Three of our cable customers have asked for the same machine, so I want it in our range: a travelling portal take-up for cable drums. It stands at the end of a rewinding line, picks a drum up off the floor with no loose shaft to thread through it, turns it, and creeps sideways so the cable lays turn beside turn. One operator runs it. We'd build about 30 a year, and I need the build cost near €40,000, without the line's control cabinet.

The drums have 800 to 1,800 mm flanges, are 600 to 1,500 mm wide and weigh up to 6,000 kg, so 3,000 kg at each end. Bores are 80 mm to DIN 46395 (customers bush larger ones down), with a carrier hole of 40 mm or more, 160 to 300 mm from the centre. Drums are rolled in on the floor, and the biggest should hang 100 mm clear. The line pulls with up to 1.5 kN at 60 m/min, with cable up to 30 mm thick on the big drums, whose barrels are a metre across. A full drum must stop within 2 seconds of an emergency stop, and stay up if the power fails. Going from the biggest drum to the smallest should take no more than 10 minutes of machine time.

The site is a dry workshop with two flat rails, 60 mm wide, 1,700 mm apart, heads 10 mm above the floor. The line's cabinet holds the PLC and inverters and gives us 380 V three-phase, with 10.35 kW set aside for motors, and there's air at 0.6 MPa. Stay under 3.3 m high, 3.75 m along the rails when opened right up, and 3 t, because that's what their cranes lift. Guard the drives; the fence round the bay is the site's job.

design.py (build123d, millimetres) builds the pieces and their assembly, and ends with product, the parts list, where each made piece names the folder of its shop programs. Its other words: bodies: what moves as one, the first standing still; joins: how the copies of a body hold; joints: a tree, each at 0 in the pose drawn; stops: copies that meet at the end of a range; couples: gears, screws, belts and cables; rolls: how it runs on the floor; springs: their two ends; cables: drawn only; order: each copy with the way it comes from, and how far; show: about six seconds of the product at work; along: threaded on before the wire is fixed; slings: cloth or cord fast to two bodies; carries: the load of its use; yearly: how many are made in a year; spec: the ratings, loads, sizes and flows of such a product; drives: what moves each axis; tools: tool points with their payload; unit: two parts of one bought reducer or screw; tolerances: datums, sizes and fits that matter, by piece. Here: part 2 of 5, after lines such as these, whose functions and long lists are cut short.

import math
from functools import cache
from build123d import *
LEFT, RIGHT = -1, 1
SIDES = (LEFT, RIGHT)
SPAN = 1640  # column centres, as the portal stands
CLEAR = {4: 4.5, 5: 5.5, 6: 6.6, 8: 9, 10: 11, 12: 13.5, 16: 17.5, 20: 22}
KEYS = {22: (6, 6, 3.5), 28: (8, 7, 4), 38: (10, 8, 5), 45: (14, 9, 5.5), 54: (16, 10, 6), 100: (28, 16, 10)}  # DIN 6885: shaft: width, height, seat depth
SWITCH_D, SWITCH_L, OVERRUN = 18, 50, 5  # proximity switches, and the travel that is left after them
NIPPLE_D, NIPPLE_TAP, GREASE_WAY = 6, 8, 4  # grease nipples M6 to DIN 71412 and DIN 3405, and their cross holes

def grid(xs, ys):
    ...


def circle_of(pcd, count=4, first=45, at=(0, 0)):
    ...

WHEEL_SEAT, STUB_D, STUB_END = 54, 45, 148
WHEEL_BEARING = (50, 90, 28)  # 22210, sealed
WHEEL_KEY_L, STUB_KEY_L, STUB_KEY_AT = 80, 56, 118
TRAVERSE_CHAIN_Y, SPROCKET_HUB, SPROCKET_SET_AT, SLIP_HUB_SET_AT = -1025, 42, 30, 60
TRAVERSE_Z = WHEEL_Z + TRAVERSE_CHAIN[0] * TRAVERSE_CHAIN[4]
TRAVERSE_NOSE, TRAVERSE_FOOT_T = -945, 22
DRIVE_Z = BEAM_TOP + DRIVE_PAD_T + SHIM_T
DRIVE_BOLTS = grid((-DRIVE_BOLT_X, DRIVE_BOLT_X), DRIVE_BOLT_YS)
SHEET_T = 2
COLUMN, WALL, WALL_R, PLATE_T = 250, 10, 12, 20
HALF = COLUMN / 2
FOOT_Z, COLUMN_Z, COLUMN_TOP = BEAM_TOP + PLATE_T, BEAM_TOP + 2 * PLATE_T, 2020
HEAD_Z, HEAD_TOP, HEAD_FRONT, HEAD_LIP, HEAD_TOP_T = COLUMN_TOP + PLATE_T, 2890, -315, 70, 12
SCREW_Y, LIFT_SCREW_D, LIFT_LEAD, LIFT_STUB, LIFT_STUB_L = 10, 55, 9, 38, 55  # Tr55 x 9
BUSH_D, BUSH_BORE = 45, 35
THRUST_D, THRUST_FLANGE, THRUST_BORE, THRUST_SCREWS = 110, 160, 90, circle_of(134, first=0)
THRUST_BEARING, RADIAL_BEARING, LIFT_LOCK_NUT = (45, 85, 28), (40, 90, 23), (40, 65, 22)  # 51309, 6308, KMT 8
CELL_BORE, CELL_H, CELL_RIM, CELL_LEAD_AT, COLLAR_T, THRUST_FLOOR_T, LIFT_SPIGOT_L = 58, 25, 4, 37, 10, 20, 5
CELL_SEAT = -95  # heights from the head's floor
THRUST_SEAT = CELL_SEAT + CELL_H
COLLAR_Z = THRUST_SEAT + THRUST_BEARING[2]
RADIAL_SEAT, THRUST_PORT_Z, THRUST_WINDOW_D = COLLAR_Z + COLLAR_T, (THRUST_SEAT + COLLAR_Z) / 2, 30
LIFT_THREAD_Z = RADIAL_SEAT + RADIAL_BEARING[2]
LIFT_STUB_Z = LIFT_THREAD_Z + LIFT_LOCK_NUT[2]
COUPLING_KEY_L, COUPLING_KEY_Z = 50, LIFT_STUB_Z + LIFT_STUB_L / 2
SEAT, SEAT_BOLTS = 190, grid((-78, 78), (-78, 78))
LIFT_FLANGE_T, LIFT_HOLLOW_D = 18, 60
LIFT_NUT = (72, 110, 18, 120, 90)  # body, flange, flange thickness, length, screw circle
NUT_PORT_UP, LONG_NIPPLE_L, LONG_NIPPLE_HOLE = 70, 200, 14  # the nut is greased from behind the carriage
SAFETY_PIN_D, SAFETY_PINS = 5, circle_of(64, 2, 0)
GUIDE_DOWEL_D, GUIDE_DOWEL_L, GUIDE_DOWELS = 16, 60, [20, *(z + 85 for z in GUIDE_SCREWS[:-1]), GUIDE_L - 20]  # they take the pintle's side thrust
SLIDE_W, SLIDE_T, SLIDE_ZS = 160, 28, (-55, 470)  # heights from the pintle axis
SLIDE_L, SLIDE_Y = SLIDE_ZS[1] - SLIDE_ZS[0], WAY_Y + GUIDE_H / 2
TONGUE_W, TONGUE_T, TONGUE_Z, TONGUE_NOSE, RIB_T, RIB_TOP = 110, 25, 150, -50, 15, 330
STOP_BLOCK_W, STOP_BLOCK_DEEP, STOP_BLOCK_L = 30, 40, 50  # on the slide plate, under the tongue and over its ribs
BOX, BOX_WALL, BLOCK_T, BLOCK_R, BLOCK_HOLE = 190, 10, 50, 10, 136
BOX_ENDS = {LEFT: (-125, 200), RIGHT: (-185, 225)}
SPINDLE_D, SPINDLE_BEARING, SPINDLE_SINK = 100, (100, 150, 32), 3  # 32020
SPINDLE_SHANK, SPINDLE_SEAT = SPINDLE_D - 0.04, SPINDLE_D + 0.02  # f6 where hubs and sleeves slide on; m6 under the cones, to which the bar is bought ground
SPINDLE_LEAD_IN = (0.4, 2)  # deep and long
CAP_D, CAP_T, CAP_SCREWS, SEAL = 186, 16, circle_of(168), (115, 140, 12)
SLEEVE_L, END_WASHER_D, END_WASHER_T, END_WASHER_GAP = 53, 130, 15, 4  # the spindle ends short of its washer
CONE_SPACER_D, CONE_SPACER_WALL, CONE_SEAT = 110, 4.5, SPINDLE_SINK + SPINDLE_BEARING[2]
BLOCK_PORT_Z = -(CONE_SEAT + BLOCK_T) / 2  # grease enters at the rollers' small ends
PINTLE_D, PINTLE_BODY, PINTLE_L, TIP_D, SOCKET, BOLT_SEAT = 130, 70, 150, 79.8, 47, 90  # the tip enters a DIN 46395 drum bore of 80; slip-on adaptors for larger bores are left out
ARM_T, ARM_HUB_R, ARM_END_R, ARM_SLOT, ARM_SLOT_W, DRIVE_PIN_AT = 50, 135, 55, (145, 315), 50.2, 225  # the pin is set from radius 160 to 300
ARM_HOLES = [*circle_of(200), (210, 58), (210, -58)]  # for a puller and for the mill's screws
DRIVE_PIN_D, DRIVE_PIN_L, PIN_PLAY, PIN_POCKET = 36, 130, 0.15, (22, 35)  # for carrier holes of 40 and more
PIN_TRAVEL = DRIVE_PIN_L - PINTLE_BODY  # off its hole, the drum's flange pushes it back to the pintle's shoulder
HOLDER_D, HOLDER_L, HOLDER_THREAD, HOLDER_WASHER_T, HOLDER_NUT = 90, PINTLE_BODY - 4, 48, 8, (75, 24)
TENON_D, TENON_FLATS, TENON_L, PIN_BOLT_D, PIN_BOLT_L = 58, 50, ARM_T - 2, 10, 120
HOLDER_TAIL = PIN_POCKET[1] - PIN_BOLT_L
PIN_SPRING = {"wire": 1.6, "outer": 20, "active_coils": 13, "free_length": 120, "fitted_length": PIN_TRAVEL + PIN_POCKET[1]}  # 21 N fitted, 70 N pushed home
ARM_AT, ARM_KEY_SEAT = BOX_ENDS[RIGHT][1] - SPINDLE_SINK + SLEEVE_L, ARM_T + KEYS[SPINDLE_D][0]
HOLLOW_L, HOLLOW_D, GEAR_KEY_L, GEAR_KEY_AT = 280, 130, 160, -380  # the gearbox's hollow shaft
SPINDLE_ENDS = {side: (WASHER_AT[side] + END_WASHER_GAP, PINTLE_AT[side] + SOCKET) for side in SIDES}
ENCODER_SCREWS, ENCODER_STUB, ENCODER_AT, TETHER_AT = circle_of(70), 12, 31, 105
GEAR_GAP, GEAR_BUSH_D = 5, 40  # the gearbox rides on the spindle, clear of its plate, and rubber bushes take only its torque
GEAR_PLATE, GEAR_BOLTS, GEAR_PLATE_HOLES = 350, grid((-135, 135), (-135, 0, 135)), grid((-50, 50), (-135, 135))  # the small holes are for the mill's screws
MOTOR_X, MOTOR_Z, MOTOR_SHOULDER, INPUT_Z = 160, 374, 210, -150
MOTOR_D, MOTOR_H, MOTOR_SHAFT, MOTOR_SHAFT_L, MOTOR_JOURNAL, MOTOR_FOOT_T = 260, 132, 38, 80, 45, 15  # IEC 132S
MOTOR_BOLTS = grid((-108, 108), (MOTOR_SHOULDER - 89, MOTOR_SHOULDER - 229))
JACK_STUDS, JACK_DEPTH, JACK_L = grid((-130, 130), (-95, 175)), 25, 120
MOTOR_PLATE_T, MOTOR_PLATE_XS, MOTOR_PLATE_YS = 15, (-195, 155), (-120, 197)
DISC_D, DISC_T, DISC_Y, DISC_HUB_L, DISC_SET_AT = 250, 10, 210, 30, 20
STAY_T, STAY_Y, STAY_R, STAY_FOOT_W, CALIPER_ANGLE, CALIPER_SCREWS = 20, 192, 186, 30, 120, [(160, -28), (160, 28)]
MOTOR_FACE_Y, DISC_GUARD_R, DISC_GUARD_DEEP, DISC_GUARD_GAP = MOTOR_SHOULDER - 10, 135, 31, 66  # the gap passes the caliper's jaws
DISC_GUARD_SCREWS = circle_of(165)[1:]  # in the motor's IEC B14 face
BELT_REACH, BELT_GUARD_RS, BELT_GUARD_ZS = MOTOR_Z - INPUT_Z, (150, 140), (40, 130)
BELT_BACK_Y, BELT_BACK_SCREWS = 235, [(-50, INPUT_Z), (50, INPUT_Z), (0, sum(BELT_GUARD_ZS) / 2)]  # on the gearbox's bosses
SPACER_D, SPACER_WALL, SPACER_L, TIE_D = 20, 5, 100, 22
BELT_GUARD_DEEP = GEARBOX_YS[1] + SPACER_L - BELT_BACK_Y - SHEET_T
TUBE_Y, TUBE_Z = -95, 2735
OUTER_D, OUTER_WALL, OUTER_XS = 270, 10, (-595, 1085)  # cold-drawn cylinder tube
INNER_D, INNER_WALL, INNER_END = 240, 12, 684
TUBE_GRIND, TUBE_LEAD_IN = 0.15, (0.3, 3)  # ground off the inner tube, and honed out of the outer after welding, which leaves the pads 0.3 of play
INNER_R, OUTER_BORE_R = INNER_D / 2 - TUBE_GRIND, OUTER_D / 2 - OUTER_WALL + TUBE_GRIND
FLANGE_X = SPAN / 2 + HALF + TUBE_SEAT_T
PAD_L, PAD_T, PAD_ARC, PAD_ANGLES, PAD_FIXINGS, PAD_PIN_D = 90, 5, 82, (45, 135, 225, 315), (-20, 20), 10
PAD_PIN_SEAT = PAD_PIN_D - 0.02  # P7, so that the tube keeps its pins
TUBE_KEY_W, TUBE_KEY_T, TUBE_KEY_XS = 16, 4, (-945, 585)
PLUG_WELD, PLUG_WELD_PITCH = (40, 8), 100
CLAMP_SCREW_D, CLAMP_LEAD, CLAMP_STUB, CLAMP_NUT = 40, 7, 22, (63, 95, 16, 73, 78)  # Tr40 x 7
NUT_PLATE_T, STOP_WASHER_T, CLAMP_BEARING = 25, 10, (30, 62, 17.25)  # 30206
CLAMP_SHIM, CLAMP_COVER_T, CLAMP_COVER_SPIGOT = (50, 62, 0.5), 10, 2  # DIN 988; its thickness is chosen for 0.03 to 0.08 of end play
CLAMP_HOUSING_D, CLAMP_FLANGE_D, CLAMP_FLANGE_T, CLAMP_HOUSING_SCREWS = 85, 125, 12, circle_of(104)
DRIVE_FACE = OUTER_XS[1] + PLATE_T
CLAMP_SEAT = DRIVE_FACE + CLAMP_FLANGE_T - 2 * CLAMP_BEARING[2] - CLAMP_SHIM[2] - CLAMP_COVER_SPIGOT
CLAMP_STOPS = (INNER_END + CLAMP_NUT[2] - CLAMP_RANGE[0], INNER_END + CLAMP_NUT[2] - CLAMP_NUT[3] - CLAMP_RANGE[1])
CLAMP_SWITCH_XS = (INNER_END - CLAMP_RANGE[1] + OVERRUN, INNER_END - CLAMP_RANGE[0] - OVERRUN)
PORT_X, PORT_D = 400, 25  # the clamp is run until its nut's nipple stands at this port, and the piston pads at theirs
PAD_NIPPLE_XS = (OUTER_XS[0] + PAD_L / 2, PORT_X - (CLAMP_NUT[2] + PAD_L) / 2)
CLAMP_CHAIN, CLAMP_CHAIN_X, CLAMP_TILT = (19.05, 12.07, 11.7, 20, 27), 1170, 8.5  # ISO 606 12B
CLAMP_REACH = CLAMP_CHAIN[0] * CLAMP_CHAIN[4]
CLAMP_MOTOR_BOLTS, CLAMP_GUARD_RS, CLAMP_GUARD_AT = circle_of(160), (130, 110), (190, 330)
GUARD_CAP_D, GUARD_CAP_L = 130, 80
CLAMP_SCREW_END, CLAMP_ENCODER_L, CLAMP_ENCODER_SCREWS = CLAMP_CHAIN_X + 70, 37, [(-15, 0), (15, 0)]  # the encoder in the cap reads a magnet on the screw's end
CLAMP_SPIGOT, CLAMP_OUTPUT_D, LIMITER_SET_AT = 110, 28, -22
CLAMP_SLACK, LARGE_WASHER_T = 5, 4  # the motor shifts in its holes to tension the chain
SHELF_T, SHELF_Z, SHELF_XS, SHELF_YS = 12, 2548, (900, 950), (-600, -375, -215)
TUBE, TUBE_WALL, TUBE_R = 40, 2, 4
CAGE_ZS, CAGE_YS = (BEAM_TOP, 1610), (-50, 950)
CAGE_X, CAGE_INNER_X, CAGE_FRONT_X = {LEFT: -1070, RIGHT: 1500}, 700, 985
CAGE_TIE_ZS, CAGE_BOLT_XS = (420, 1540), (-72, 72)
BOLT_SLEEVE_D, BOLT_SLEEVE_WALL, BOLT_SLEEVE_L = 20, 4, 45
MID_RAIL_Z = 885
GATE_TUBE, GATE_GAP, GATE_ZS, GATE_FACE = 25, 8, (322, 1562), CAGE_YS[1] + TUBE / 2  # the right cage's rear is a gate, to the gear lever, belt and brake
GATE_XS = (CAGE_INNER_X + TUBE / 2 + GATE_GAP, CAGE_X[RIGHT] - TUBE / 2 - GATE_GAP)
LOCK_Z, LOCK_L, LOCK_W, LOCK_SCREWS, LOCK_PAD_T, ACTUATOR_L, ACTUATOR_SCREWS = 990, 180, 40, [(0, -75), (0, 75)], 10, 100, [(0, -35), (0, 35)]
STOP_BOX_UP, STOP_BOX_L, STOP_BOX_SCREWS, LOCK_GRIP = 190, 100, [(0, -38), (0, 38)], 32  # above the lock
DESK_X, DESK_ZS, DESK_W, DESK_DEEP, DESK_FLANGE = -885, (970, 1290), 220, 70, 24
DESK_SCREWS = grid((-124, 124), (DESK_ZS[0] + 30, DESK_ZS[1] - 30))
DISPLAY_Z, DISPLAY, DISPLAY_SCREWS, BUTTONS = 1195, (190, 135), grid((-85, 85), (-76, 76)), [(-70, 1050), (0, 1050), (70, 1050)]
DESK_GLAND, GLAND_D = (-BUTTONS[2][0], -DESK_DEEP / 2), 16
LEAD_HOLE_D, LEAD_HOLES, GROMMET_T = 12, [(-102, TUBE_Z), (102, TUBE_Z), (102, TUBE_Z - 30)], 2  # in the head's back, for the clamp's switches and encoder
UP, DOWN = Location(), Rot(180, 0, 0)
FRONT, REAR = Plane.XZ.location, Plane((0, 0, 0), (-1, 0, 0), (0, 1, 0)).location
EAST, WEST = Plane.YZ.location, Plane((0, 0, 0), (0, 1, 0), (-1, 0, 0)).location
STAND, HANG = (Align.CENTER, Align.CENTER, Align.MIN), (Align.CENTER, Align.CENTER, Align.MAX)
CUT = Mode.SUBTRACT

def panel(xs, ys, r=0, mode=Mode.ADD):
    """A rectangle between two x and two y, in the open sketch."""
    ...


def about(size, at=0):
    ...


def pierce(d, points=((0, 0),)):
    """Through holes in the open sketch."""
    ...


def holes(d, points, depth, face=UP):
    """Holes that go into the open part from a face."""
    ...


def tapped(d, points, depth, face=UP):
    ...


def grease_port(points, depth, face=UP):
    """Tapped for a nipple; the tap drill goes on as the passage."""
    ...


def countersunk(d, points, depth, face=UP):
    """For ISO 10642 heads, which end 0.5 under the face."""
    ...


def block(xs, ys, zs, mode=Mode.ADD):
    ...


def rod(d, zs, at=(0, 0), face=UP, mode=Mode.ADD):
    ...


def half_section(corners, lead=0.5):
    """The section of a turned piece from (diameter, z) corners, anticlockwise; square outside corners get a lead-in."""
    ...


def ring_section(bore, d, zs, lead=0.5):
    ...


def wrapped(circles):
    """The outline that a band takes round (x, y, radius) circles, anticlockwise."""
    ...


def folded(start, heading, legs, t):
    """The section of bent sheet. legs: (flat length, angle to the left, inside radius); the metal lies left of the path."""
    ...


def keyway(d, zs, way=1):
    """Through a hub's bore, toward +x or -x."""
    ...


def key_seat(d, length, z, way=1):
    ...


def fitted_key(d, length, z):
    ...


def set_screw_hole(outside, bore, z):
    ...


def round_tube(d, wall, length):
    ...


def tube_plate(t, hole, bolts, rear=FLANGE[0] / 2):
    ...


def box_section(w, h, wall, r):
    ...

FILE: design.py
def make_tongue():
    with BuildPart() as p:
        with BuildSketch() as s:
            panel(about(TONGUE_W), (TONGUE_NOSE, SLIDE_Y - SLIDE_T / 2))
            fillet(s.vertices().group_by(Axis.Y)[0], 12)
            pierce(LIFT_NUT[0] + 0.5, [(0, SCREW_Y)])
            pierce(10, circle_of(LIFT_NUT[4], at=(0, SCREW_Y)))
        extrude(amount=TONGUE_T)
    return p.part


def make_tongue_rib():
    root, high = SLIDE_Y - SLIDE_T / 2, RIB_TOP - TONGUE_Z - TONGUE_T
    with BuildPart() as p:
        with BuildSketch():
            Polygon((-20, 0), (root, 0), (root, high), (95, high), (-20, 15), align=None)
        extrude(amount=RIB_T)
    return p.part


def make_stop_block():
    """Lands on the flat between the round corners of the column's slot."""
    with BuildPart() as p:
        Box(STOP_BLOCK_W, STOP_BLOCK_DEEP, STOP_BLOCK_L, align=STAND)
    return p.part


def make_foot_bush():
    with BuildPart() as p:
        revolve(ring_section(BUSH_BORE, BUSH_D + 0.04, (0, PLATE_T), 1), Axis.Z)
    return p.part


def make_thrust_housing():
    """The screw hangs in it on the load cell; the radial bearing floats in the bore, so that the cell weighs all the load."""
    bottom = CELL_SEAT - THRUST_FLOOR_T
    with BuildPart() as p:
        revolve(half_section([(CELL_BORE, bottom), (THRUST_D, bottom), (THRUST_D, 0), (THRUST_FLANGE, 0), (THRUST_FLANGE, PLATE_T), (THRUST_BORE, PLATE_T),
                              (THRUST_BORE, CELL_SEAT), (CELL_BORE, CELL_SEAT)]), Axis.Z)
        countersunk(8, THRUST_SCREWS, PLATE_T, Pos(0, 0, PLATE_T))
        holes(9, [(0, -CELL_LEAD_AT)], THRUST_FLOOR_T, Pos(0, 0, CELL_SEAT))
        holes(NIPPLE_D, [(0, THRUST_PORT_Z)], (THRUST_D - THRUST_BORE) / 2 + 1, Pos(0, THRUST_D / 2) * REAR)
    return p.part


def make_thrust_collar():
    """The lock nut draws it against a shoulder of the screw."""
    bore, face, boss = RADIAL_BEARING[0] + 0.1, THRUST_BEARING[1] - 7, RADIAL_BEARING[0] + 14
    with BuildPart() as p:
        revolve(half_section([(bore, 0), (face, 0), (face, COLLAR_T - 2), (boss, COLLAR_T - 2), (boss, COLLAR_T), (bore, COLLAR_T)]), Axis.Z)
    return p.part


def make_thrust_sleeve():
    """Between the radial bearing and the gearmotor's spigot, it keeps the screw from rising."""
    with BuildPart() as p:
        revolve(ring_section(THRUST_BORE - 10, THRUST_BORE - 0.2, (0, PLATE_T - LIFT_SPIGOT_L - LIFT_THREAD_Z - 0.3)), Axis.Z)
    return p.part


# ---------------------------------------------------------------- spindles
def spindle_box(side):
    with BuildPart() as p:
        extrude(box_section(BOX, BOX, BOX_WALL, 2 * BOX_WALL), BOX_ENDS[side][1] - BOX_ENDS[side][0] - 2 * BLOCK_T)
    return p.part


def make_left_spindle_box():
    return spindle_box(LEFT)


def make_right_spindle_box():
    return spindle_box(RIGHT)


def make_bearing_block():
    """z = 0 is its outer face."""
    with BuildPart() as p:
        with BuildSketch():
            RectangleRounded(BOX, BOX, BLOCK_R)
            pierce(BLOCK_HOLE)
        extrude(amount=-BLOCK_T)
        holes(SPINDLE_BEARING[1], [(0, 0)], SPINDLE_BEARING[2] + SPINDLE_SINK)
        chamfer([e for e in p.edges().group_by(Axis.Z)[-1].filter_by(GeomType.CIRCLE) if e.radius > 70], 1)
        tapped(8, CAP_SCREWS, 20)
        grease_port([(0, BLOCK_PORT_Z)], (BOX - BLOCK_HOLE) / 2 + 1, Pos(BOX / 2, 0) * EAST)
    return p.part


def make_seal_cap():
    spigot, floor = SPINDLE_BEARING[1] - 0.1, SEAL[2] - SPINDLE_SINK + 1
    with BuildPart() as p:
        revolve(half_section([(SEAL[1], -SPINDLE_SINK + 0.2), (spigot, -SPINDLE_SINK + 0.2), (spigot, 0), (CAP_D, 0), (CAP_D, CAP_T), (SEAL[0] + 3, CAP_T), (SEAL[0] + 3, floor), (SEAL[1], floor)]), Axis.Z)
        holes(CLEAR[8], CAP_SCREWS, CAP_T, Pos(0, 0, CAP_T))
    return p.part


def make_seal_sleeve():
    with BuildPart() as p:
        revolve(ring_section(SPINDLE_D, SEAL[0], (0, SLEEVE_L), 1), Axis.Z)
    return p.part


def cone_spacer(side):
    """Ground to the length that gives the bearings their preload."""
    return round_tube(CONE_SPACER_D, CONE_SPACER_WALL, BOX_ENDS[side][1] - BOX_ENDS[side][0] - 2 * CONE_SEAT)


def make_left_cone_spacer():
    return cone_spacer(LEFT)


def make_right_cone_spacer():
    return cone_spacer(RIGHT)


def spindle(side):
    """A ground shaft with the cones pressed on: the pintle seats on its nose, and the washer at its back draws sleeves, cones and spacer solid."""
    (back, nose), tip, taper = SPINDLE_ENDS[side], SPINDLE_SHANK - 2 * SPINDLE_LEAD_IN[0], SPINDLE_LEAD_IN[1]
    seats = [(d, z) for start in (BOX_ENDS[side][0] + SPINDLE_SINK, BOX_ENDS[side][1] - CONE_SEAT) for end in [start + SPINDLE_BEARING[2]]
             for d, z in ((SPINDLE_SHANK, start), (SPINDLE_SEAT, start), (SPINDLE_SEAT, end), (SPINDLE_SHANK, end))]
    with BuildPart() as p:
        revolve(half_section([(0, back), (tip, back), (SPINDLE_SHANK, back + taper), *seats, (SPINDLE_SHANK, nose - taper), (tip, nose), (0, nose)], 0), Axis.Z)
        tapped(20, [(0, 0)], 42, Pos(0, 0, nose))
        if side == LEFT:
            tapped(20, [(0, 0)], 42, Pos(0, 0, back) * DOWN)
        else:
            tapped(8, ENCODER_SCREWS, 20, Pos(0, 0, back) * DOWN)
            key_seat(SPINDLE_D, GEAR_KEY_L, GEAR_KEY_AT)
            for way in (1, -1):
                key_seat(SPINDLE_D, ARM_KEY_SEAT, ARM_AT + ARM_T / 2, way)
    return p.part


def make_idle_spindle():
    return spindle(LEFT)


def make_drive_spindle():
    return spindle(RIGHT)


def make_pintle():
    with BuildPart() as p:
        revolve(half_section([(SPINDLE_D, 0), (PINTLE_D, 0), (PINTLE_D, PINTLE_BODY), (TIP_D, PINTLE_BODY), (TIP_D, PINTLE_L - 35), (48, PINTLE_L), (33, PINTLE_L),
                              (33, BOLT_SEAT), (CLEAR[20], BOLT_SEAT), (CLEAR[20], SOCKET), (SPINDLE_D, SOCKET)], 1), Axis.Z)
    return p.part


def make_end_washer():
    with BuildPart() as p:
        revolve(ring_section(CLEAR[20], END_WASHER_D, (0, END_WASHER_T), 1), Axis.Z)
    return p.part


def make_encoder_washer():
    with BuildPart() as p:
        revolve(half_section([(0, 0), (END_WASHER_D, 0), (END_WASHER_D, END_WASHER_T), (30, END_WASHER_T), (30, ENCODER_AT), (ENCODER_STUB, ENCODER_AT), (ENCODER_STUB, ENCODER_AT + 38), (0, ENCODER_AT + 38)]), Axis.Z)
        holes(CLEAR[8], ENCODER_SCREWS, END_WASHER_T, Pos(0, 0, END_WASHER_T))
    return p.part


def make_drive_plate():
    """The drive pin is set along its slot to the drum's carrier hole."""
    with BuildPart() as p:
        with BuildSketch():
            add(wrapped([(0, 0, ARM_HUB_R), (ARM_SLOT[1], 0, ARM_END_R)]))
            pierce(SPINDLE_D)
            pierce(CLEAR[8], ARM_HOLES)
            with Locations((sum(ARM_SLOT) / 2, 0)):
                SlotCenterToCenter(ARM_SLOT[1] - ARM_SLOT[0], ARM_SLOT_W, mode=CUT)
        extrude(amount=ARM_T)
        for way in (1, -1):
            keyway(SPINDLE_D, (0, ARM_T), way)
    return p.part


def make_pin_holder():
    """Its tenon bears on the slot's sides, and its nut clamps it; z = 0 lies on the drive plate."""
    with BuildPart() as p:
        revolve(half_section([(0, HOLDER_TAIL), (HOLDER_THREAD, HOLDER_TAIL), (HOLDER_THREAD, -TENON_L), (TENON_D, -TENON_L), (TENON_D, 0), (HOLDER_D, 0), (HOLDER_D, HOLDER_L),
                              (DRIVE_PIN_D, HOLDER_L), (DRIVE_PIN_D, -PIN_TRAVEL), (0, -PIN_TRAVEL)]), Axis.Z)
        holes(PIN_BOLT_D + 0.5, [(0, 0)], -HOLDER_TAIL - PIN_TRAVEL, Pos(0, 0, HOLDER_TAIL) * DOWN)
        for way in (1, -1):
            block(about(TENON_D), (way * TENON_FLATS / 2, way * TENON_D), (-TENON_L, 0), CUT)
    return p.part


def make_drive_pin():
    """It gives way to the drum's flange, and springs into the carrier hole as the plate comes round."""
    d, (pocket, deep) = DRIVE_PIN_D - PIN_PLAY, PIN_POCKET
    with BuildPart() as p:
        revolve(half_section([(pocket, 0), (d, 0), (d, DRIVE_PIN_L - 6), (d - 12, DRIVE_PIN_L), (0, DRIVE_PIN_L), (0, deep), (pocket, deep)], 1), Axis.Z)
        tapped(8, [(0, 0)], 16, Pos(0, 0, deep) * DOWN)
    return p.part


def make_pin_spring():
    return round_tube(PIN_SPRING["outer"], PIN_SPRING["wire"], PIN_SPRING["fitted_length"])


# ---------------------------------------------------------------- drum drive
def make_gearbox_plate():
    with BuildPart() as p:
        with BuildSketch():
            RectangleRounded(GEAR_PLATE, GEAR_PLATE, 20)
            RectangleRounded(BOX + 0.2, BOX + 0.2, BLOCK_R, mode=CUT)
            pierce(GEAR_BUSH_D, GEAR_BOLTS)
            pierce(CLEAR[6], GEAR_PLATE_HOLES)
        extrude(amount=PLATE_T)
    return p.part


def make_motor_plate():
    """Stands on four jack studs, which tension the belt."""
    with BuildPart() as p:
        with BuildSketch():
            panel(MOTOR_PLATE_XS, MOTOR_PLATE_YS, 10)
            pierce(CLEAR[16], JACK_STUDS)
            pierce(10, MOTOR_BOLTS)
        extrude(amount=MOTOR_PLATE_T)
    return p.part


def make_caliper_stay():
    """Curves round the motor from the motor plate up to the caliper; its origin is on the motor's axis."""
    with BuildPart() as p:
        with BuildSketch():
            Circle(STAY_R)
            Circle(MOTOR_D / 2 + 6, mode=CUT)
            Polygon((0, 0), (-35, 200), (-200, 200), (-200, 0), align=None, mode=Mode.INTERSECT)
            panel((-STAY_R, STAY_FOOT_W - STAY_R), (-MOTOR_H, 0))  # a spanner fits between this foot and the motor's
            pierce(CLEAR[10], [tuple(Vector(*s).rotate(Axis.Z, CALIPER_ANGLE))[:2] for s in CALIPER_SCREWS])
        extrude(amount=STAY_T)
    return p.part


def make_brake_disc():
    with BuildPart() as p:
        revolve(half_section([(MOTOR_SHAFT, 0), (DISC_D, 0), (DISC_D, DISC_T), (70, DISC_T), (70, DISC_HUB_L), (MOTOR_SHAFT, DISC_HUB_L)], 1), Axis.Z)
        keyway(MOTOR_SHAFT, (0, DISC_HUB_L))
        set_screw_hole(70, MOTOR_SHAFT, DISC_SET_AT)
    return p.part


def make_disc_guard_face():
    """Screwed to the motor, so that it goes with the disc when the belt is tensioned; the caliper stands toward +x."""
    with BuildPart() as p:
        with BuildSketch():
            Circle(DISC_GUARD_R)
            pierce(84)
            pierce(CLEAR[10], [tuple(Vector(*s).rotate(Axis.Z, CALIPER_ANGLE - 180))[:2] for s in DISC_GUARD_SCREWS])
            panel((89, DISC_D), about(DISC_GUARD_GAP), 0, CUT)
        extrude(amount=SHEET_T)
    return p.part


def disc_guard_section():
    gap = math.ceil(math.degrees(math.asin(DISC_GUARD_GAP / 2 / (DISC_GUARD_R - SHEET_T))))
    start = Vector(DISC_GUARD_R, 0).rotate(Axis.Z, gap)
    return (start.X, start.Y), 90 + gap, [(0, 360 - 2 * gap, DISC_GUARD_R - SHEET_T)], SHEET_T


def make_disc_guard_band():
    with BuildPart() as p:
        extrude(folded(*disc_guard_section()), DISC_GUARD_DEEP, dir=(0, 0, 1))
    return p.part


def guard_outline(reach, radii, less=0):
    return wrapped([(0, 0, radii[0] - less), (reach, 0, radii[1] - less)])


def guard_band(reach, radii, deep):
    with BuildPart() as p:
        with BuildSketch():
            add(guard_outline(reach, radii))
            add(guard_outline(reach, radii, SHEET_T), mode=CUT)
        extrude(amount=deep)
    return p.part


def guard_face(reach, radii, screws, opening=0):
    with BuildPart() as p:
        with BuildSketch():
            add(guard_outline(reach, radii))
            pierce(CLEAR[8], grid(screws, (0,)))
            if opening:
                pierce(opening)
        extrude(amount=SHEET_T)
    return p.part


def make_belt_guard_band():
    return guard_band(BELT_REACH, BELT_GUARD_RS, BELT_GUARD_DEEP)


def make_belt_guard_face():
    return guard_face(BELT_REACH, BELT_GUARD_RS, [MOTOR_Z - z for z in BELT_GUARD_ZS])


def make_belt_guard_back():
    """The brake disc's hub passes its slot, wherever the motor is set."""
    with BuildPart() as p:
        with BuildSketch():
            add(guard_outline(BELT_REACH, BELT_GUARD_RS))
            SlotCenterToCenter(40, 78, mode=CUT)
            pierce(MOTOR_SHAFT + 8, [(BELT_REACH, 0)])
            pierce(SPACER_D + 1, [(MOTOR_Z - z, 0) for z in BELT_GUARD_ZS])
            pierce(CLEAR[6], [(MOTOR_Z - z, x) for x, z in BELT_BACK_SCREWS])
        extrude(amount=SHEET_T)
    return p.part


def make_guard_spacer():
    return round_tube(SPACER_D, SPACER_WALL, SPACER_L)


# ---------------------------------------------------------------- telescope
def pad_fixings(r):
    """Two places on each of four pads, on a tube along z, facing outward."""
    return [Rot(0, 0, a + b) * Pos(r, 0) * EAST for a in PAD_ANGLES for b in PAD_FIXINGS]


def pad_middles(r):
    return [Rot(0, 0, a) * Pos(r, 0) * EAST for a in PAD_ANGLES]


def make_inner_tube():
    bore, (deep, taper) = INNER_D - 2 * INNER_WALL, TUBE_LEAD_IN
    with BuildPart() as p:
        revolve(half_section([(bore, -FLANGE_X), (2 * INNER_R, -FLANGE_X), (2 * INNER_R, INNER_END - taper), (2 * (INNER_R - deep), INNER_END), (bore, INNER_END)], 0), Axis.Z)
        for place in pad_fixings(INNER_R):
            holes(6, [(0, 0)], INNER_WALL + 1, Pos(0, 0, INNER_END - PAD_L / 2) * place)
    return p.part


def make_outer_tube():
    (mouth, end), (deep, taper) = OUTER_XS, TUBE_LEAD_IN
    with BuildPart() as p:
        revolve(half_section([(2 * (OUTER_BORE_R + deep), mouth), (OUTER_D, mouth), (OUTER_D, end), (2 * OUTER_BORE_R, end), (2 * OUTER_BORE_R, mouth + taper)], 0), Axis.Z)
        for place in pad_fixings(OUTER_D / 2):
            holes(PAD_PIN_SEAT, [(0, 0)], OUTER_WALL + 1, Pos(0, 0, OUTER_XS[0] + PAD_L / 2) * place)
        holes(SWITCH_D, grid((0,), CLAMP_SWITCH_XS), OUTER_WALL + 1, Pos(OUTER_D / 2, 0) * EAST)
        holes(PORT_D, [(0, PORT_X)], OUTER_WALL + 1, Pos(OUTER_D / 2, 0) * EAST)
        for place in pad_middles(OUTER_D / 2):
            holes(NIPPLE_D, grid((0,), PAD_NIPPLE_XS), OUTER_WALL + 1, place)
    return p.part


def make_inner_flange():
    return tube_plate(PLATE_T, 30, CLEAR[16])


def make_outer_flange():
    return tube_plate(PLATE_T, OUTER_D + 0.2, CLEAR[16])


def make_tube_key():
    """Plug-welded on the inner tube; it runs between the two upper mouth pads."""
    with BuildPart() as p:
        with BuildSketch():
            panel(TUBE_KEY_XS, about(TUBE_KEY_W))
            with Locations(*grid(range(TUBE_KEY_XS[0] + 70, TUBE_KEY_XS[1], PLUG_WELD_PITCH), (0,))):
                SlotOverall(*PLUG_WELD, mode=CUT)
        extrude(amount=TUBE_KEY_T)
    return p.part


def make_nut_plate():
    with BuildPart() as p:
        with BuildSketch():
            Circle(INNER_D / 2 - INNER_WALL - 0.2)
            pierce(CLAMP_NUT[0] + 0.5)
            pierce(8, circle_of(CLAMP_NUT[4]))
        extrude(amount=NUT_PLATE_T)
    return p.part


def pad_section(r):
    """A rolled pad of inside radius r about the origin, even about +x."""
    start = Vector(r + PAD_T, 0).rotate(Axis.Z, -PAD_ARC / 2)
    return (start.X, start.Y), 90 - PAD_ARC / 2, [(0, PAD_ARC, r)], PAD_T


def make_mouth_pad():
    with BuildPart() as p:
        extrude(folded(*pad_section(OUTER_BORE_R - PAD_T)), PAD_L, dir=(0, 0, 1))
        for angle in PAD_FIXINGS:
            holes(PAD_PIN_D + 0.2, [(0, PAD_L / 2)], PAD_T + 1, Rot(0, 0, angle) * Pos(OUTER_BORE_R, 0) * EAST)
        holes(NIPPLE_D, [(0, PAD_L / 2)], PAD_T + 1, Pos(OUTER_BORE_R, 0) * EAST)
    return p.part


def make_piston_pad():
    with BuildPart() as p:
        extrude(folded(*pad_section(INNER_R)), PAD_L, dir=(0, 0, 1))
        for angle in PAD_FIXINGS:
            countersunk(6, [(0, PAD_L / 2)], PAD_T + 1, Rot(0, 0, angle) * Pos(INNER_R + PAD_T, 0) * EAST)
    return p.part


def toward_motor(points):
    """From the chain's line into the clamp plate's own directions."""
    return [tuple(Vector(*point).rotate(Axis.Z, 180 + CLAMP_TILT))[:2] for point in points]


def make_clamp_plate():
    """Closes the outer tube, and reaches forward to carry the clamp motor."""
    motor = toward_motor([(CLAMP_REACH, 0)])[0]
    with BuildPart() as p:
        with BuildSketch():
            add(wrapped([(0, 0, OUTER_D / 2 + 8), (*motor, motor[1] + TUBE_Z - SHELF_Z), (SHELF_YS[2] - TUBE_Y, SHELF_Z - TUBE_Z + 30, 30)]))
            pierce(CLAMP_HOUSING_D + 0.5)
            pierce(CLAMP_SPIGOT + CLAMP_SLACK, [motor])
            pierce(8, CLAMP_HOUSING_SCREWS + toward_motor(grid(CLAMP_GUARD_AT, (0,))))
            pierce(10 + CLAMP_SLACK, [(motor[0] + y, motor[1] + z) for y, z in CLAMP_MOTOR_BOLTS])
        extrude(amount=PLATE_T)
    return p.part


def make_motor_shelf():
    with BuildPart() as p:
        with BuildSketch():
            panel((SHELF_XS[0], OUTER_XS[1]), SHELF_YS[:2])
            panel((SHELF_XS[1], OUTER_XS[1]), SHELF_YS[1:])
        extrude(amount=SHELF_T)
    return p.part


def make_clamp_housing():
    seat = CLAMP_SEAT - DRIVE_FACE
    with BuildPart() as p:
        revolve(half_section([(52, seat - 12), (CLAMP_HOUSING_D, seat - 12), (CLAMP_HOUSING_D, 0), (CLAMP_FLANGE_D, 0), (CLAMP_FLANGE_D, CLAMP_FLANGE_T),
                              (CLAMP_BEARING[1], CLAMP_FLANGE_T), (CLAMP_BEARING[1], seat), (52, seat)]), Axis.Z)
        holes(CLEAR[8], CLAMP_HOUSING_SCREWS, CLAMP_FLANGE_T, Pos(0, 0, CLAMP_FLANGE_T))
    return p.part


def make_clamp_cover():
    spigot = CLAMP_BEARING[1] - 0.1
    with BuildPart() as p:
        revolve(half_section([(52, -CLAMP_COVER_SPIGOT), (spigot, -CLAMP_COVER_SPIGOT), (spigot, 0), (CLAMP_FLANGE_D, 0), (CLAMP_FLANGE_D, CLAMP_COVER_T), (52, CLAMP_COVER_T)]), Axis.Z)
        holes(CLEAR[8], CLAMP_HOUSING_SCREWS, CLAMP_COVER_T, Pos(0, 0, CLAMP_COVER_T))
    return p.part


def make_stop_washer():
    with BuildPart() as p:
        revolve(ring_section(CLEAR[12], 55, (0, STOP_WASHER_T)), Axis.Z)
    return p.part


def make_clamp_guard_band():
    return guard_band(CLAMP_REACH, CLAMP_GUARD_RS, SPACER_L)


def make_clamp_guard_face():
    return guard_face(CLAMP_REACH, CLAMP_GUARD_RS, CLAMP_GUARD_AT, GUARD_CAP_D - 2 * SHEET_T)


def make_guard_cap_ring():
    return round_tube(GUARD_CAP_D, SHEET_T, GUARD_CAP_L)


def make_guard_cap_lid():
    with BuildPart() as p:
        with BuildSketch():
            Circle(GUARD_CAP_D / 2)
            pierce(13)
            pierce(CLEAR[4], CLAMP_ENCODER_SCREWS)
        extrude(amount=SHEET_T)
    return p.part


# ---------------------------------------------------------------- cages and operator box
POST_L = CAGE_ZS[1] - CAGE_ZS[0]
SIDE_RAIL_L, FRONT_RAIL_L = CAGE_YS[1] - CAGE_YS[0] - TUBE, CAGE_X[RIGHT] - CAGE_FRONT_X - TUBE
REAR_RAIL_L = {side: abs(CAGE_X[side]) - CAGE_INNER_X - TUBE for side in SIDES}
MESH_H, LOW_MESH_H = POST_L - 2 * TUBE, MID_RAIL_Z - TUBE / 2 - CAGE_ZS[0] - TUBE
SILL_BOLTS = [SPAN / 2 + x - CAGE_INNER_X - TUBE / 2 for x in CAGE_BOLT_XS]
GATE_W, GATE_H = GATE_XS[1] - GATE_XS[0], GATE_ZS[1] - GATE_ZS[0]
GATE_MESH = (GATE_W - 2 * GATE_TUBE, GATE_H - 2 * GATE_TUBE)


def cage_tube(length, bolts=()):
    """bolts: where a sleeve is welded through it, along x."""
    with BuildPart() as p:
        extrude(box_section(TUBE, TUBE, TUBE_WALL, TUBE_R), length)
        if bolts:
            holes(BOLT_SLEEVE_D, grid((0,), bolts), TUBE, Pos(TUBE / 2, 0) * EAST)
    return p.part


def make_bolt_sleeve():
    return round_tube(BOLT_SLEEVE_D, BOLT_SLEEVE_WALL, BOLT_SLEEVE_L)


def make_post():
    return cage_tube(POST_L)


def make_tie_post():
    return cage_tube(POST_L, [z - CAGE_ZS[0] for z in CAGE_TIE_ZS])


def make_side_rail():
    return cage_tube(SIDE_RAIL_L)


def make_front_rail():
    return cage_tube(FRONT_RAIL_L)


def make_left_rear_rail():
    return cage_tube(REAR_RAIL_L[LEFT])


def make_right_rear_rail():
    return cage_tube(REAR_RAIL_L[RIGHT])


def make_left_sill():
    return cage_tube(REAR_RAIL_L[LEFT], SILL_BOLTS)


def make_right_sill():
    return cage_tube(REAR_RAIL_L[RIGHT], SILL_BOLTS)


def gate_tube(length):
    """Mitred at both ends, with its long side toward +x."""
    with BuildPart() as p:
        extrude(box_section(GATE_TUBE, GATE_TUBE, TUBE_WALL, TUBE_R), length / 2, both=True)
        for way in (1, -1):
            split(bisect_by=Plane((0, 0, way * (length - GATE_TUBE) / 2), z_dir=(1, 0, -way)))
    return p.part


def make_gate_stile():
    return gate_tube(GATE_H)


def make_gate_rail():
    return gate_tube(GATE_W)


def screw_pad(wide, ends, screws):
    with BuildPart() as p:
        with BuildSketch():
            panel(about(wide), ends, 3)
            pierce(5, screws)
        extrude(amount=LOCK_PAD_T)
    return p.part


def make_lock_pad():
    return screw_pad(TUBE - 2 * TUBE_R, (-LOCK_L / 2, STOP_BOX_UP + STOP_BOX_L / 2), LOCK_SCREWS + [(x, STOP_BOX_UP + z) for x, z in STOP_BOX_SCREWS])


def make_handle_pad():
    return screw_pad(GATE_TUBE - 2 * TUBE_R, about(ACTUATOR_L), ACTUATOR_SCREWS)


def make_long_tie():
    return round_tube(TIE_D, SPACER_WALL, -CAGE_X[LEFT] - TUBE / 2 - SPAN / 2 - HALF)


def make_short_tie():
    return round_tube(TIE_D, SPACER_WALL, CAGE_FRONT_X - TUBE / 2 - SPAN / 2 - HALF)


def make_desk_panel():
    with BuildPart() as p:
        with BuildSketch():
            panel(about(REAR_RAIL_L[LEFT]), (MID_RAIL_Z + TUBE / 2, CAGE_ZS[1] - TUBE))
            panel(about(DISPLAY[0]), about(DISPLAY[1], DISPLAY_Z), 0, CUT)
            pierce(22.3, BUTTONS)  # IEC 60947 panel holes
            pierce(CLEAR[6], DESK_SCREWS)
            pierce(CLEAR[4], [(x, DISPLAY_Z + z) for x, z in DISPLAY_SCREWS])
        extrude(amount=SHEET_T)
    return p.part


DESK_SECTION = ((DESK_W / 2 + DESK_FLANGE, 0), 180, [(DESK_FLANGE - SHEET_T, 90, SHEET_T), (DESK_DEEP - 4 * SHEET_T, -90, SHEET_T), (DESK_W - 4 * SHEET_T, -90, SHEET_T),
                                                    (DESK_DEEP - 4 * SHEET_T, 90, SHEET_T), (DESK_FLANGE - SHEET_T, 0, 0)], SHEET_T)

def make_desk_box():
    with BuildPart() as p:
        extrude(folded(*DESK_SECTION), DESK_ZS[1] - DESK_ZS[0], dir=(0, 0, 1))
        holes(CLEAR[6], [(x, z - DESK_ZS[0]) for x, z in DESK_SCREWS], SHEET_T, REAR)
    return p.part


def desk_end(gland):
    with BuildPart() as p:
        with BuildSketch() as s:
            panel(about(DESK_W), (-DESK_DEEP, 0))
            fillet(s.vertices().group_by(Axis.Y)[0], 2 * SHEET_T)
            if gland:
                pierce(GLAND_D + 0.5, [DESK_GLAND])
        extrude(amount=SHEET_T)
    return p.part


def make_desk_top():
    return desk_end(False)


def make_desk_bottom():
    return desk_end(True)


# ---------------------------------------------------------------- bought: fasteners, keys, bearings
HEX_HEADS = {8: (13, 5.3), 10: (16, 6.4), 12: (18, 7.5), 16: (24, 10), 20: (30, 12.5)}
NUTS = {6: (10, 5.2), 16: (24, 14.8)}
SOCKET_HEADS = {4: (7, 3), 5: (8.5, 4), 6: (10, 5), 8: (13, 6), 10: (16, 8), 12: (18, 10), 20: (30, 17)}


def hexagon(flats, zs, at=(0, 0), mode=Mode.ADD):
    corners = circle_of(flats / math.cos(math.pi / 6), 6, 0, at)
    extrude(Face(Wire.make_polygon([(x, y, min(zs)) for x, y in corners])), abs(zs[1] - zs[0]), dir=(0, 0, 1), mode=mode)


@cache
def standard(name):
    """A standard fastener by its designation."""
    norm, size = name.split()
    d, length = (*map(int, size.lstrip("M").split("x")), 0)[:2]
    tip = [(0, -length), (d - 1.2, -length), (d, 0.6 - length)]
    with BuildPart() as p:
        if norm == "ISO4762":
            revolve(half_section(tip + [(d, 0), (SOCKET_HEADS[d][0], 0), (SOCKET_HEADS[d][0], 0.9 * d), (SOCKET_HEADS[d][0] - 0.2 * d, d), (0, d)], 0), Axis.Z)
            hexagon(SOCKET_HEADS[d][1], (0.45 * d, d), mode=CUT)
        elif norm == "ISO4017":
            revolve(half_section(tip + [(d, 0), (0, 0)], 0), Axis.Z)
            hexagon(HEX_HEADS[d][0], (0, HEX_HEADS[d][1]))
        elif norm == "ISO7380":
            revolve(half_section(tip + [(d, 0), (1.75 * d, 0), (1.75 * d, 0.08 * d), (1.45 * d, 0.3 * d), (0.8 * d, 0.55 * d), (0, 0.55 * d)], 0), Axis.Z)
            hexagon(d * 2 / 3, (0.2 * d, d), mode=CUT)
        elif norm == "ISO10642":
            revolve(half_section(tip + [(d, -0.62 * d), (2.24 * d, 0), (0, 0)], 0), Axis.Z)
            hexagon(round(0.63 * d), (-0.4 * d, 0), mode=CUT)
        elif norm == "ISO4026":
            revolve(half_section(tip + [(d, 0), (0, 0)], 0), Axis.Z)
            hexagon(d / 2, (-0.58 * d, 0), mode=CUT)
        elif norm == "ISO4032":
            hexagon(NUTS[d][0], (0, NUTS[d][1]))
            rod(d, (0, NUTS[d][1]), mode=CUT)
        elif norm == "ISO2338":
            revolve(ring_section(0, d, (0, length), 1), Axis.Z)
        else:
            revolve(ring_section(0, d, (-length, 0), 0.6), Axis.Z)
    return p.part


def make_large_washer():
    with BuildPart() as p:
        revolve(ring_section(10.5, 28, (0, LARGE_WASHER_T), 0), Axis.Z)
    return p.part


def make_drive_pin_washer():
    with BuildPart() as p:
        revolve(ring_section(HOLDER_THREAD + 4, 92, (0, HOLDER_WASHER_T), 0), Axis.Z)
    return p.part


def make_holder_nut():
    with BuildPart() as p:
        hexagon(HOLDER_NUT[0], (0, HOLDER_NUT[1]))
        rod(HOLDER_THREAD, (0, HOLDER_NUT[1]), mode=CUT)
    return p.part


def make_drive_pin_bolt():
    """A shoulder screw: it guides the spring, and its head is the pin's stop."""
    shank = PIN_BOLT_D - 0.03
    with BuildPart() as p:
        revolve(half_section([(0, -PIN_BOLT_L - 13), (8, -PIN_BOLT_L - 13), (8, -PIN_BOLT_L), (shank, -PIN_BOLT_L), (shank, 0), (16, 0), (16, 7), (0, 7)], 0), Axis.Z)
        hexagon(5, (3, 7), mode=CUT)
    return p.part


def make_guide_dowel():
    with BuildPart() as p:
        revolve(ring_section(0, GUIDE_DOWEL_D + 0.012, (0, GUIDE_DOWEL_L), 1), Axis.Z)
    return p.part


def make_clamp_shim():
    with BuildPart() as p:
        revolve(ring_section(CLAMP_SHIM[0], CLAMP_SHIM[1] - 0.2, (0, CLAMP_SHIM[2]), 0), Axis.Z)
    return p.part


def make_gear_bush():
    """The bolt clamps its inner sleeve, and its outer sleeve is pressed into the plate; the rubber between them shows as a groove."""
    long, outer, inner = PLATE_T + 2 * GEAR_GAP, GEAR_BUSH_D + 0.06, 25
    end = lambda z, way: [(inner, z), (inner, z + way * (GEAR_GAP + 1)), (outer - 3, z + way * (GEAR_GAP + 1)), (outer - 3, z + way * GEAR_GAP), (outer, z + way * GEAR_GAP)]
    with BuildPart() as p:
        revolve(half_section([(CLEAR[16], 0), *end(0, 1), *end(long, -1)[::-1], (CLEAR[16], long)]), Axis.Z)
    return p.part


def cone_nipple(stem):
    """stem: the length of the extension under its hexagon."""
    with BuildPart() as p:
        head = [(4.5, stem + 3), (4.5, stem + 5.5), (6.5, stem + 7), (6.5, stem + 8), (3.5, stem + 10), (0, stem + 10)]
        revolve(half_section([(0, -5.5), (NIPPLE_D, -5.5), (NIPPLE_D, 0), *([(10, 0), (10, stem), (4.5, stem)] if stem else [(4.5, 0)]), *head], 0), Axis.Z)
        hexagon(10 if stem else 7, (stem, stem + 3))
    return p.part


def make_grease_nipple():
    return cone_nipple(0)


def make_long_nipple():
    return cone_nipple(LONG_NIPPLE_L)


def make_flush_nipple():
    with BuildPart() as p:
        rod(NIPPLE_D, (-6, 0))
        hexagon(7, (0, 3))
        with Locations((0, 0, 3)):
            Cone(1, 2.8, 2, align=HANG, mode=CUT)
    return p.part


def make_port_plug():
    with BuildPart() as p:
        revolve(half_section([(0, -8), (PORT_D + 0.4, -8), (PORT_D + 0.4, 0), (PORT_D + 7, 0), (PORT_D + 7, GROMMET_T), (0, GROMMET_T)], 0.4), Axis.Z)
    return p.part


def make_pad_pin():
    """A screw in its end draws it, and frees the mouth pad."""
    with BuildPart() as p:
        revolve(ring_section(0, PAD_PIN_D + 0.015, (0, 16), 1), Axis.Z)
        holes(5, [(0, 0)], 10, Pos(0, 0, 16))
    return p.part


def parallel_key(d, length):
    with BuildPart() as p:
        fitted_key(d, length, 0)
    return p.part


def make_wheel_key():
    return parallel_key(WHEEL_SEAT, WHEEL_KEY_L)


def make_stub_key():
    return parallel_key(STUB_D, STUB_KEY_L)


def make_coupling_key():
    return parallel_key(LIFT_STUB, COUPLING_KEY_L)


def make_gear_key():
    return parallel_key(SPINDLE_D, GEAR_KEY_L)


def make_plate_key():
    width, high, seat = KEYS[SPINDLE_D]
    with BuildPart() as p:
        block((SPINDLE_D / 2 - seat, SPINDLE_D / 2 - seat + high), about(width), about(ARM_T - 0.2))
    return p.part


def bearing_ring(size, inner, taper=False):
    """The inner ring with its rollers, or the outer; a taper roller bearing's cone has its large end up."""
    bore, d, wide = size
    play = 0 if inner else 0.1
    across = lambda share: bore + share * (d - bore) + 2 * play
    track = [(across(0.5), 0), (across(0.68), wide)] if taper else [
        (across(0.4), 0), (across(0.4), 4 - play), (across(0.7), 4 - play), (across(0.7), wide - 4 + play), (across(0.4), wide - 4 + play), (across(0.4), wide)]
    with BuildPart() as p:
        revolve(half_section([(bore, 0), *track, (bore, wide)] if inner else [(d, 0), (d, wide), *track[::-1]], 0.7), Axis.Z)
    return p.part


def make_wheel_bearing_inner():
    return bearing_ring(WHEEL_BEARING, True)


def make_wheel_bearing_outer():
    return bearing_ring(WHEEL_BEARING, False)


def make_lift_bearing_inner():
    return bearing_ring(RADIAL_BEARING, True)


def make_lift_bearing_outer():
    return bearing_ring(RADIAL_BEARING, False)


def make_spindle_cone():
    return bearing_ring(SPINDLE_BEARING, True, taper=True)


def make_spindle_cup():
    return bearing_ring(SPINDLE_BEARING, False, taper=True)


def make_clamp_cone():
    return bearing_ring(CLAMP_BEARING, True, taper=True)


def make_clamp_cup():
    return bearing_ring(CLAMP_BEARING, False, taper=True)


def make_thrust_bearing_lower():
    with BuildPart() as p:
        revolve(ring_section(THRUST_BEARING[0] + 2, THRUST_BEARING[1], (0, THRUST_BEARING[2] / 2 - 0.05), 0.7), Axis.Z)
    return p.part


def make_thrust_bearing_upper():
    with BuildPart() as p:
        revolve(ring_section(THRUST_BEARING[0], THRUST_BEARING[1], (THRUST_BEARING[2] / 2, THRUST_BEARING[2]), 0.7), Axis.Z)
    return p.part


def make_lip_seal():
    bore, d, wide = SEAL[0], SEAL[1] + 0.3, SEAL[2]
    with BuildPart() as p:
        revolve(half_section([(d - 5, 0), (d, 0), (d, wide), (bore + 2, wide), (bore - 0.3, 4), (bore + 5, 4), (bore + 7, wide - 3), (d - 5, wide - 3)], 0.7), Axis.Z)
    return p.part


def make_load_cell():
    """A ring whose rim centres the thrust bearing; its lead leaves underneath."""
    rim, outside = THRUST_BEARING[1] + 0.4, THRUST_BORE - 0.2
    with BuildPart() as p:
        revolve(half_section([(CELL_BORE, 0), (outside, 0), (outside, CELL_H + CELL_RIM), (rim, CELL_H + CELL_RIM), (rim, CELL_H), (CELL_BORE, CELL_H)]), Axis.Z)
        rod(8.6, (-12, 0), (0, -CELL_LEAD_AT))
    return p.part


def lock_nut(bore, d, wide):
    """A grub screw in its rim presses a pad on the thread."""
    with BuildPart() as p:
        revolve(half_section([(bore, 0), (d - 8, 0), (d, 2), (d, wide), (bore, wide)]), Axis.Z)
        with PolarLocations(d / 2, 4):
            Box(5, 5, wide, align=STAND, mode=CUT)
        holes(3, [(0, 0.6 * wide)], 3, Rot(0, 0, 45) * Pos(d / 2, 0) * EAST)
    return p.part


def make_lift_lock_nut():
    return lock_nut(*LIFT_LOCK_NUT)


def make_clamp_lock_nut():
    return lock_nut(CLAMP_BEARING[0], 45, 9)


# ---------------------------------------------------------------- bought: lead screws, delivered with their ends machined
def make_lift_screw():
    """z = 0 is the head's floor."""
    foot, shoulder, top = FOOT_Z + 3 - HEAD_Z, THRUST_SEAT - 2, LIFT_STUB_Z + LIFT_STUB_L
    with BuildPart() as p:
        revolve(half_section([(0, foot), (BUSH_BORE - 0.1, foot), (BUSH_BORE - 0.1, foot + 22), (LIFT_SCREW_D, foot + 22), (LIFT_SCREW_D, shoulder), (THRUST_BEARING[0], shoulder),
                              (THRUST_BEARING[0], COLLAR_Z), (RADIAL_BEARING[0], COLLAR_Z), (RADIAL_BEARING[0], LIFT_STUB_Z), (LIFT_STUB - 0.02, LIFT_STUB_Z), (LIFT_STUB - 0.02, top), (0, top)]), Axis.Z)
        for way in (1, -1):
            key_seat(LIFT_STUB, COUPLING_KEY_L, COUPLING_KEY_Z, way)
    return p.part


def flange_nut(d, size, screw):
    """z = 0 is the flange's bearing face; the body stands above it."""
    body, flange, thick, length, circle = size
    with BuildPart() as p:
        revolve(half_section([(d + 0.1, -thick), (flange, -thick), (flange, 0), (body, 0), (body, length - thick), (d + 0.1, length - thick)], 1), Axis.Z)
        holes(CLEAR[screw], circle_of(circle), thick)
    return p.part


LIFT_NUT_PORT = Pos(0, LIFT_NUT[0] / 2, NUT_PORT_UP) * REAR
CLAMP_NUT_PORT = Pos(CLAMP_NUT[1] / 2, 0, -CLAMP_NUT[2] / 2) * EAST


def make_lift_nut():
    with BuildPart() as p:
        add(flange_nut(LIFT_SCREW_D, LIFT_NUT, 10))
        holes(SAFETY_PIN_D + 0.2, SAFETY_PINS, 12, Pos(0, 0, -LIFT_NUT[2]) * DOWN)
        grease_port([(0, 0)], (LIFT_NUT[0] - LIFT_SCREW_D) / 2 + 1, LIFT_NUT_PORT)
    return p.part


def make_safety_nut():
    """Runs on the screw 4 below the lift nut, kept from turning by two loose pins, and takes the load if that wears through."""
    with BuildPart() as p:
        revolve(ring_section(LIFT_SCREW_D + 0.1, LIFT_NUT[0], (-44, -4), 1), Axis.Z)
        for at in SAFETY_PINS:
            rod(SAFETY_PIN_D, (-4, 7), at)
    return p.part


def make_clamp_screw():
    closed, opened = CLAMP_STOPS
    journal = CLAMP_SEAT + 2 * CLAMP_BEARING[2] + 11
    with BuildPart() as p:
        revolve(half_section([(0, opened), (CLAMP_SCREW_D, opened), (CLAMP_SCREW_D, closed), (60, closed), (60, closed + 12), (CLAMP_SCREW_D, closed + 12), (CLAMP_SCREW_D, CLAMP_SEAT),
                              (CLAMP_BEARING[0], CLAMP_SEAT), (CLAMP_BEARING[0], journal), (CLAMP_STUB - 0.02, journal), (CLAMP_STUB - 0.02, CLAMP_SCREW_END), (0, CLAMP_SCREW_END)]), Axis.Z)
        fitted_key(CLAMP_STUB, 70, CLAMP_CHAIN_X + 25)
        tapped(12, [(0, 0)], 26, Pos(0, 0, opened) * DOWN)
        tapped(6, [(0, 0)], 12, Pos(0, 0, CLAMP_SCREW_END))
    return p.part


def make_clamp_nut():
    with BuildPart() as p:
        add(flange_nut(CLAMP_SCREW_D, CLAMP_NUT, 8))
        grease_port([(0, 0)], (CLAMP_NUT[1] - CLAMP_SCREW_D) / 2 + 1, CLAMP_NUT_PORT)
    return p.part


# ---------------------------------------------------------------- bought: motors and gearing; each output points to +z
# Terminal boxes: width, top, and from and to along the motor
TRAVERSE_BOX, LIFT_BOX, CLAMP_BOX, DRUM_BOX = (104, 128, -290, -440), (104, 135, -215, -320), (96, 152, -34, -124), (130, 215, -80, -220)
GLAND_XS, GLAND_DOWN, GLAND_L = (-22, 22), 30, 12


def motor_frame(d, front, length, cowl, box):
    """A finned induction motor from z = front backward, with its fan cowl and terminal box."""
    back = front - length
    rod(d - 26, (front, back + cowl))
    rod(d - 4, (front, front - 14))
    with Locations((0, 0, front - 14)), PolarLocations(d / 2 - 10, 28):
        Box(14, 4, length - cowl - 14, align=HANG)
    revolve(half_section([(0, back + 3), (0.2 * d, back + 3), (0.2 * d, back), (0.3 * d, back), (0.3 * d, back + 3), (0.42 * d, back + 3), (0.42 * d, back), (0.52 * d, back), (0.52 * d, back + 3),
                          (0.64 * d, back + 3), (0.64 * d, back), (0.78 * d, back), (0.93 * d, back + 0.05 * d), (d, back + 0.14 * d), (d, back + cowl), (0, back + cowl)], 0), Axis.Z)
    wide, top, *zs = box
    block(about(wide - 12), (d / 2 - 24, top - 16), (zs[0] - 6, zs[1] + 6))
    block(about(wide), (top - 16, top), zs)
    for at in grid((10 - wide / 2, wide / 2 - 10), (zs[0] - 10, zs[1] + 10)):
        rod(9, (-top - 3, -top), at, FRONT)
    for x in GLAND_XS:
        rod(20, (zs[1] + 6, zs[1] - GLAND_L), (x, top - GLAND_DOWN))


def ring_bolts(pcd, zs, count=8):
    for at in circle_of(pcd, count, 180 / count):
        hexagon(15, zs, at)


def output_shaft(d, zs, key_length, key_at):
    with BuildPart() as p:
        revolve(ring_section(0, d - 0.02, zs, 1), Axis.Z)
        fitted_key(d, key_length, key_at)
    return p.part


def make_traverse_gearmotor():
    sole = DRIVE_Z - TRAVERSE_Z
    with BuildPart() as p:
        revolve(half_section([(0, -250), (186, -250), (186, -232), (160, -232), (185, -170), (236, -170), (236, -110), (180, -110), (146, -92), (118, -15), (110, -15), (110, 0), (0, 0)], 2), Axis.Z)
        ring_bolts(212, (-178, -102))
        block((-125, 125), (sole, sole + TRAVERSE_FOOT_T), (-318, -62))
        block((-72, 72), (sole, -50), (-225, -70))
        motor_frame(168, -250, 380, 175, TRAVERSE_BOX)
        rod(14, (-140, -110), (0, -140), FRONT)  # breather
        rod(24, (-150, -136), (0, -140), FRONT)
        holes(CLEAR[16], [(-x, TRAVERSE_NOSE - y) for x, y in DRIVE_BOLTS], TRAVERSE_FOOT_T, Pos(0, sole + TRAVERSE_FOOT_T) * REAR)
        holes(STUB_D + 0.1, [(0, 0)], 61)
    return p.part


def make_traverse_output():
    return output_shaft(STUB_D, (-60, TRAVERSE_NOSE - TRAVERSE_CHAIN_Y + 12), 55, TRAVERSE_NOSE - TRAVERSE_CHAIN_Y - 18)


def make_lift_gearmotor():
    with BuildPart() as p:
        revolve(half_section([(0, -140), (150, -140), (150, -120), (172, -120), (172, -70), (140, -55), (140, 0), (THRUST_BORE - 0.1, 0), (THRUST_BORE - 0.1, LIFT_SPIGOT_L), (0, LIFT_SPIGOT_L)], 1), Axis.Z)
        with BuildSketch():
            RectangleRounded(SEAT, SEAT, 15)
            pierce(CLEAR[10], SEAT_BOLTS)
        extrude(amount=-LIFT_FLANGE_T)
        motor_frame(168, -140, 335, 145, LIFT_BOX)
        holes(LIFT_HOLLOW_D + 0.1, [(0, 0)], LIFT_STUB_L + 6, Pos(0, 0, LIFT_SPIGOT_L))
        rod(100.2, (-50.1, -9.9), mode=CUT)
    return p.part


def make_lift_output():
    """A hollow shaft that slips over the screw's two keys."""
    ends = (LIFT_SPIGOT_L - LIFT_STUB_L - 5, LIFT_SPIGOT_L)
    with BuildPart() as p:
        revolve(ring_section(LIFT_STUB, LIFT_HOLLOW_D, ends, 1), Axis.Z)
        revolve(ring_section(LIFT_HOLLOW_D, 100, (-50, -10), 0), Axis.Z)
        for way in (1, -1):
            keyway(LIFT_STUB, ends, way)
    return p.part


def make_clamp_gearmotor():
    with BuildPart() as p:
        revolve(half_section([(0, -34), (194, -34), (194, 0), (CLAMP_SPIGOT, 0), (CLAMP_SPIGOT, 5), (0, 5)], 1), Axis.Z)
        ring_bolts(176, (-40, -30))
        motor_frame(180, -34, 226, 88, CLAMP_BOX)
        tapped(10, CLAMP_MOTOR_BOLTS, 18)
        holes(CLAMP_OUTPUT_D + 0.1, [(0, 0)], 46, Pos(0, 0, 5))
    return p.part


def make_clamp_output():
    return output_shaft(CLAMP_OUTPUT_D, (-40, CLAMP_CHAIN_X - OUTER_XS[1] + 8), 45, CLAMP_CHAIN_X - OUTER_XS[1] - 17)


def make_drum_motor():
    with BuildPart() as p:
        face = MOTOR_FACE_Y - MOTOR_SHOULDER
        motor_frame(MOTOR_D, face, 410, 130, DRUM_BOX)
        rod(80, (face, -2))
        tapped(10, DISC_GUARD_SCREWS, 16, Pos(0, 0, face))
        for x in (-1, 1):
            block((x * 70, x * 128), (-MOTOR_H, MOTOR_FOOT_T - MOTOR_H), (-255, -63))
            block((x * 60, x * 86), (-MOTOR_H, -80), (-250, -68))
        holes(CLEAR[10] + 1, [(x, y - MOTOR_SHOULDER) for x, y in MOTOR_BOLTS], MOTOR_FOOT_T + 1, Pos(0, MOTOR_FOOT_T + 1 - MOTOR_H) * REAR)
        holes(MOTOR_JOURNAL + 0.1, [(0, 0)], 81)
    return p.part


def make_drum_rotor():
    with BuildPart() as p:
        add(output_shaft(MOTOR_SHAFT, (-10, MOTOR_SHAFT_L), 70, MOTOR_SHAFT_L / 2))
        rod(MOTOR_JOURNAL, (-80, 0))
    return p.part


GEAR_WHEEL_D, GEAR_WHEEL_W, INPUT_END = 261.5, 50, 40  # the last wheel, and how far the input shaft runs past its axis
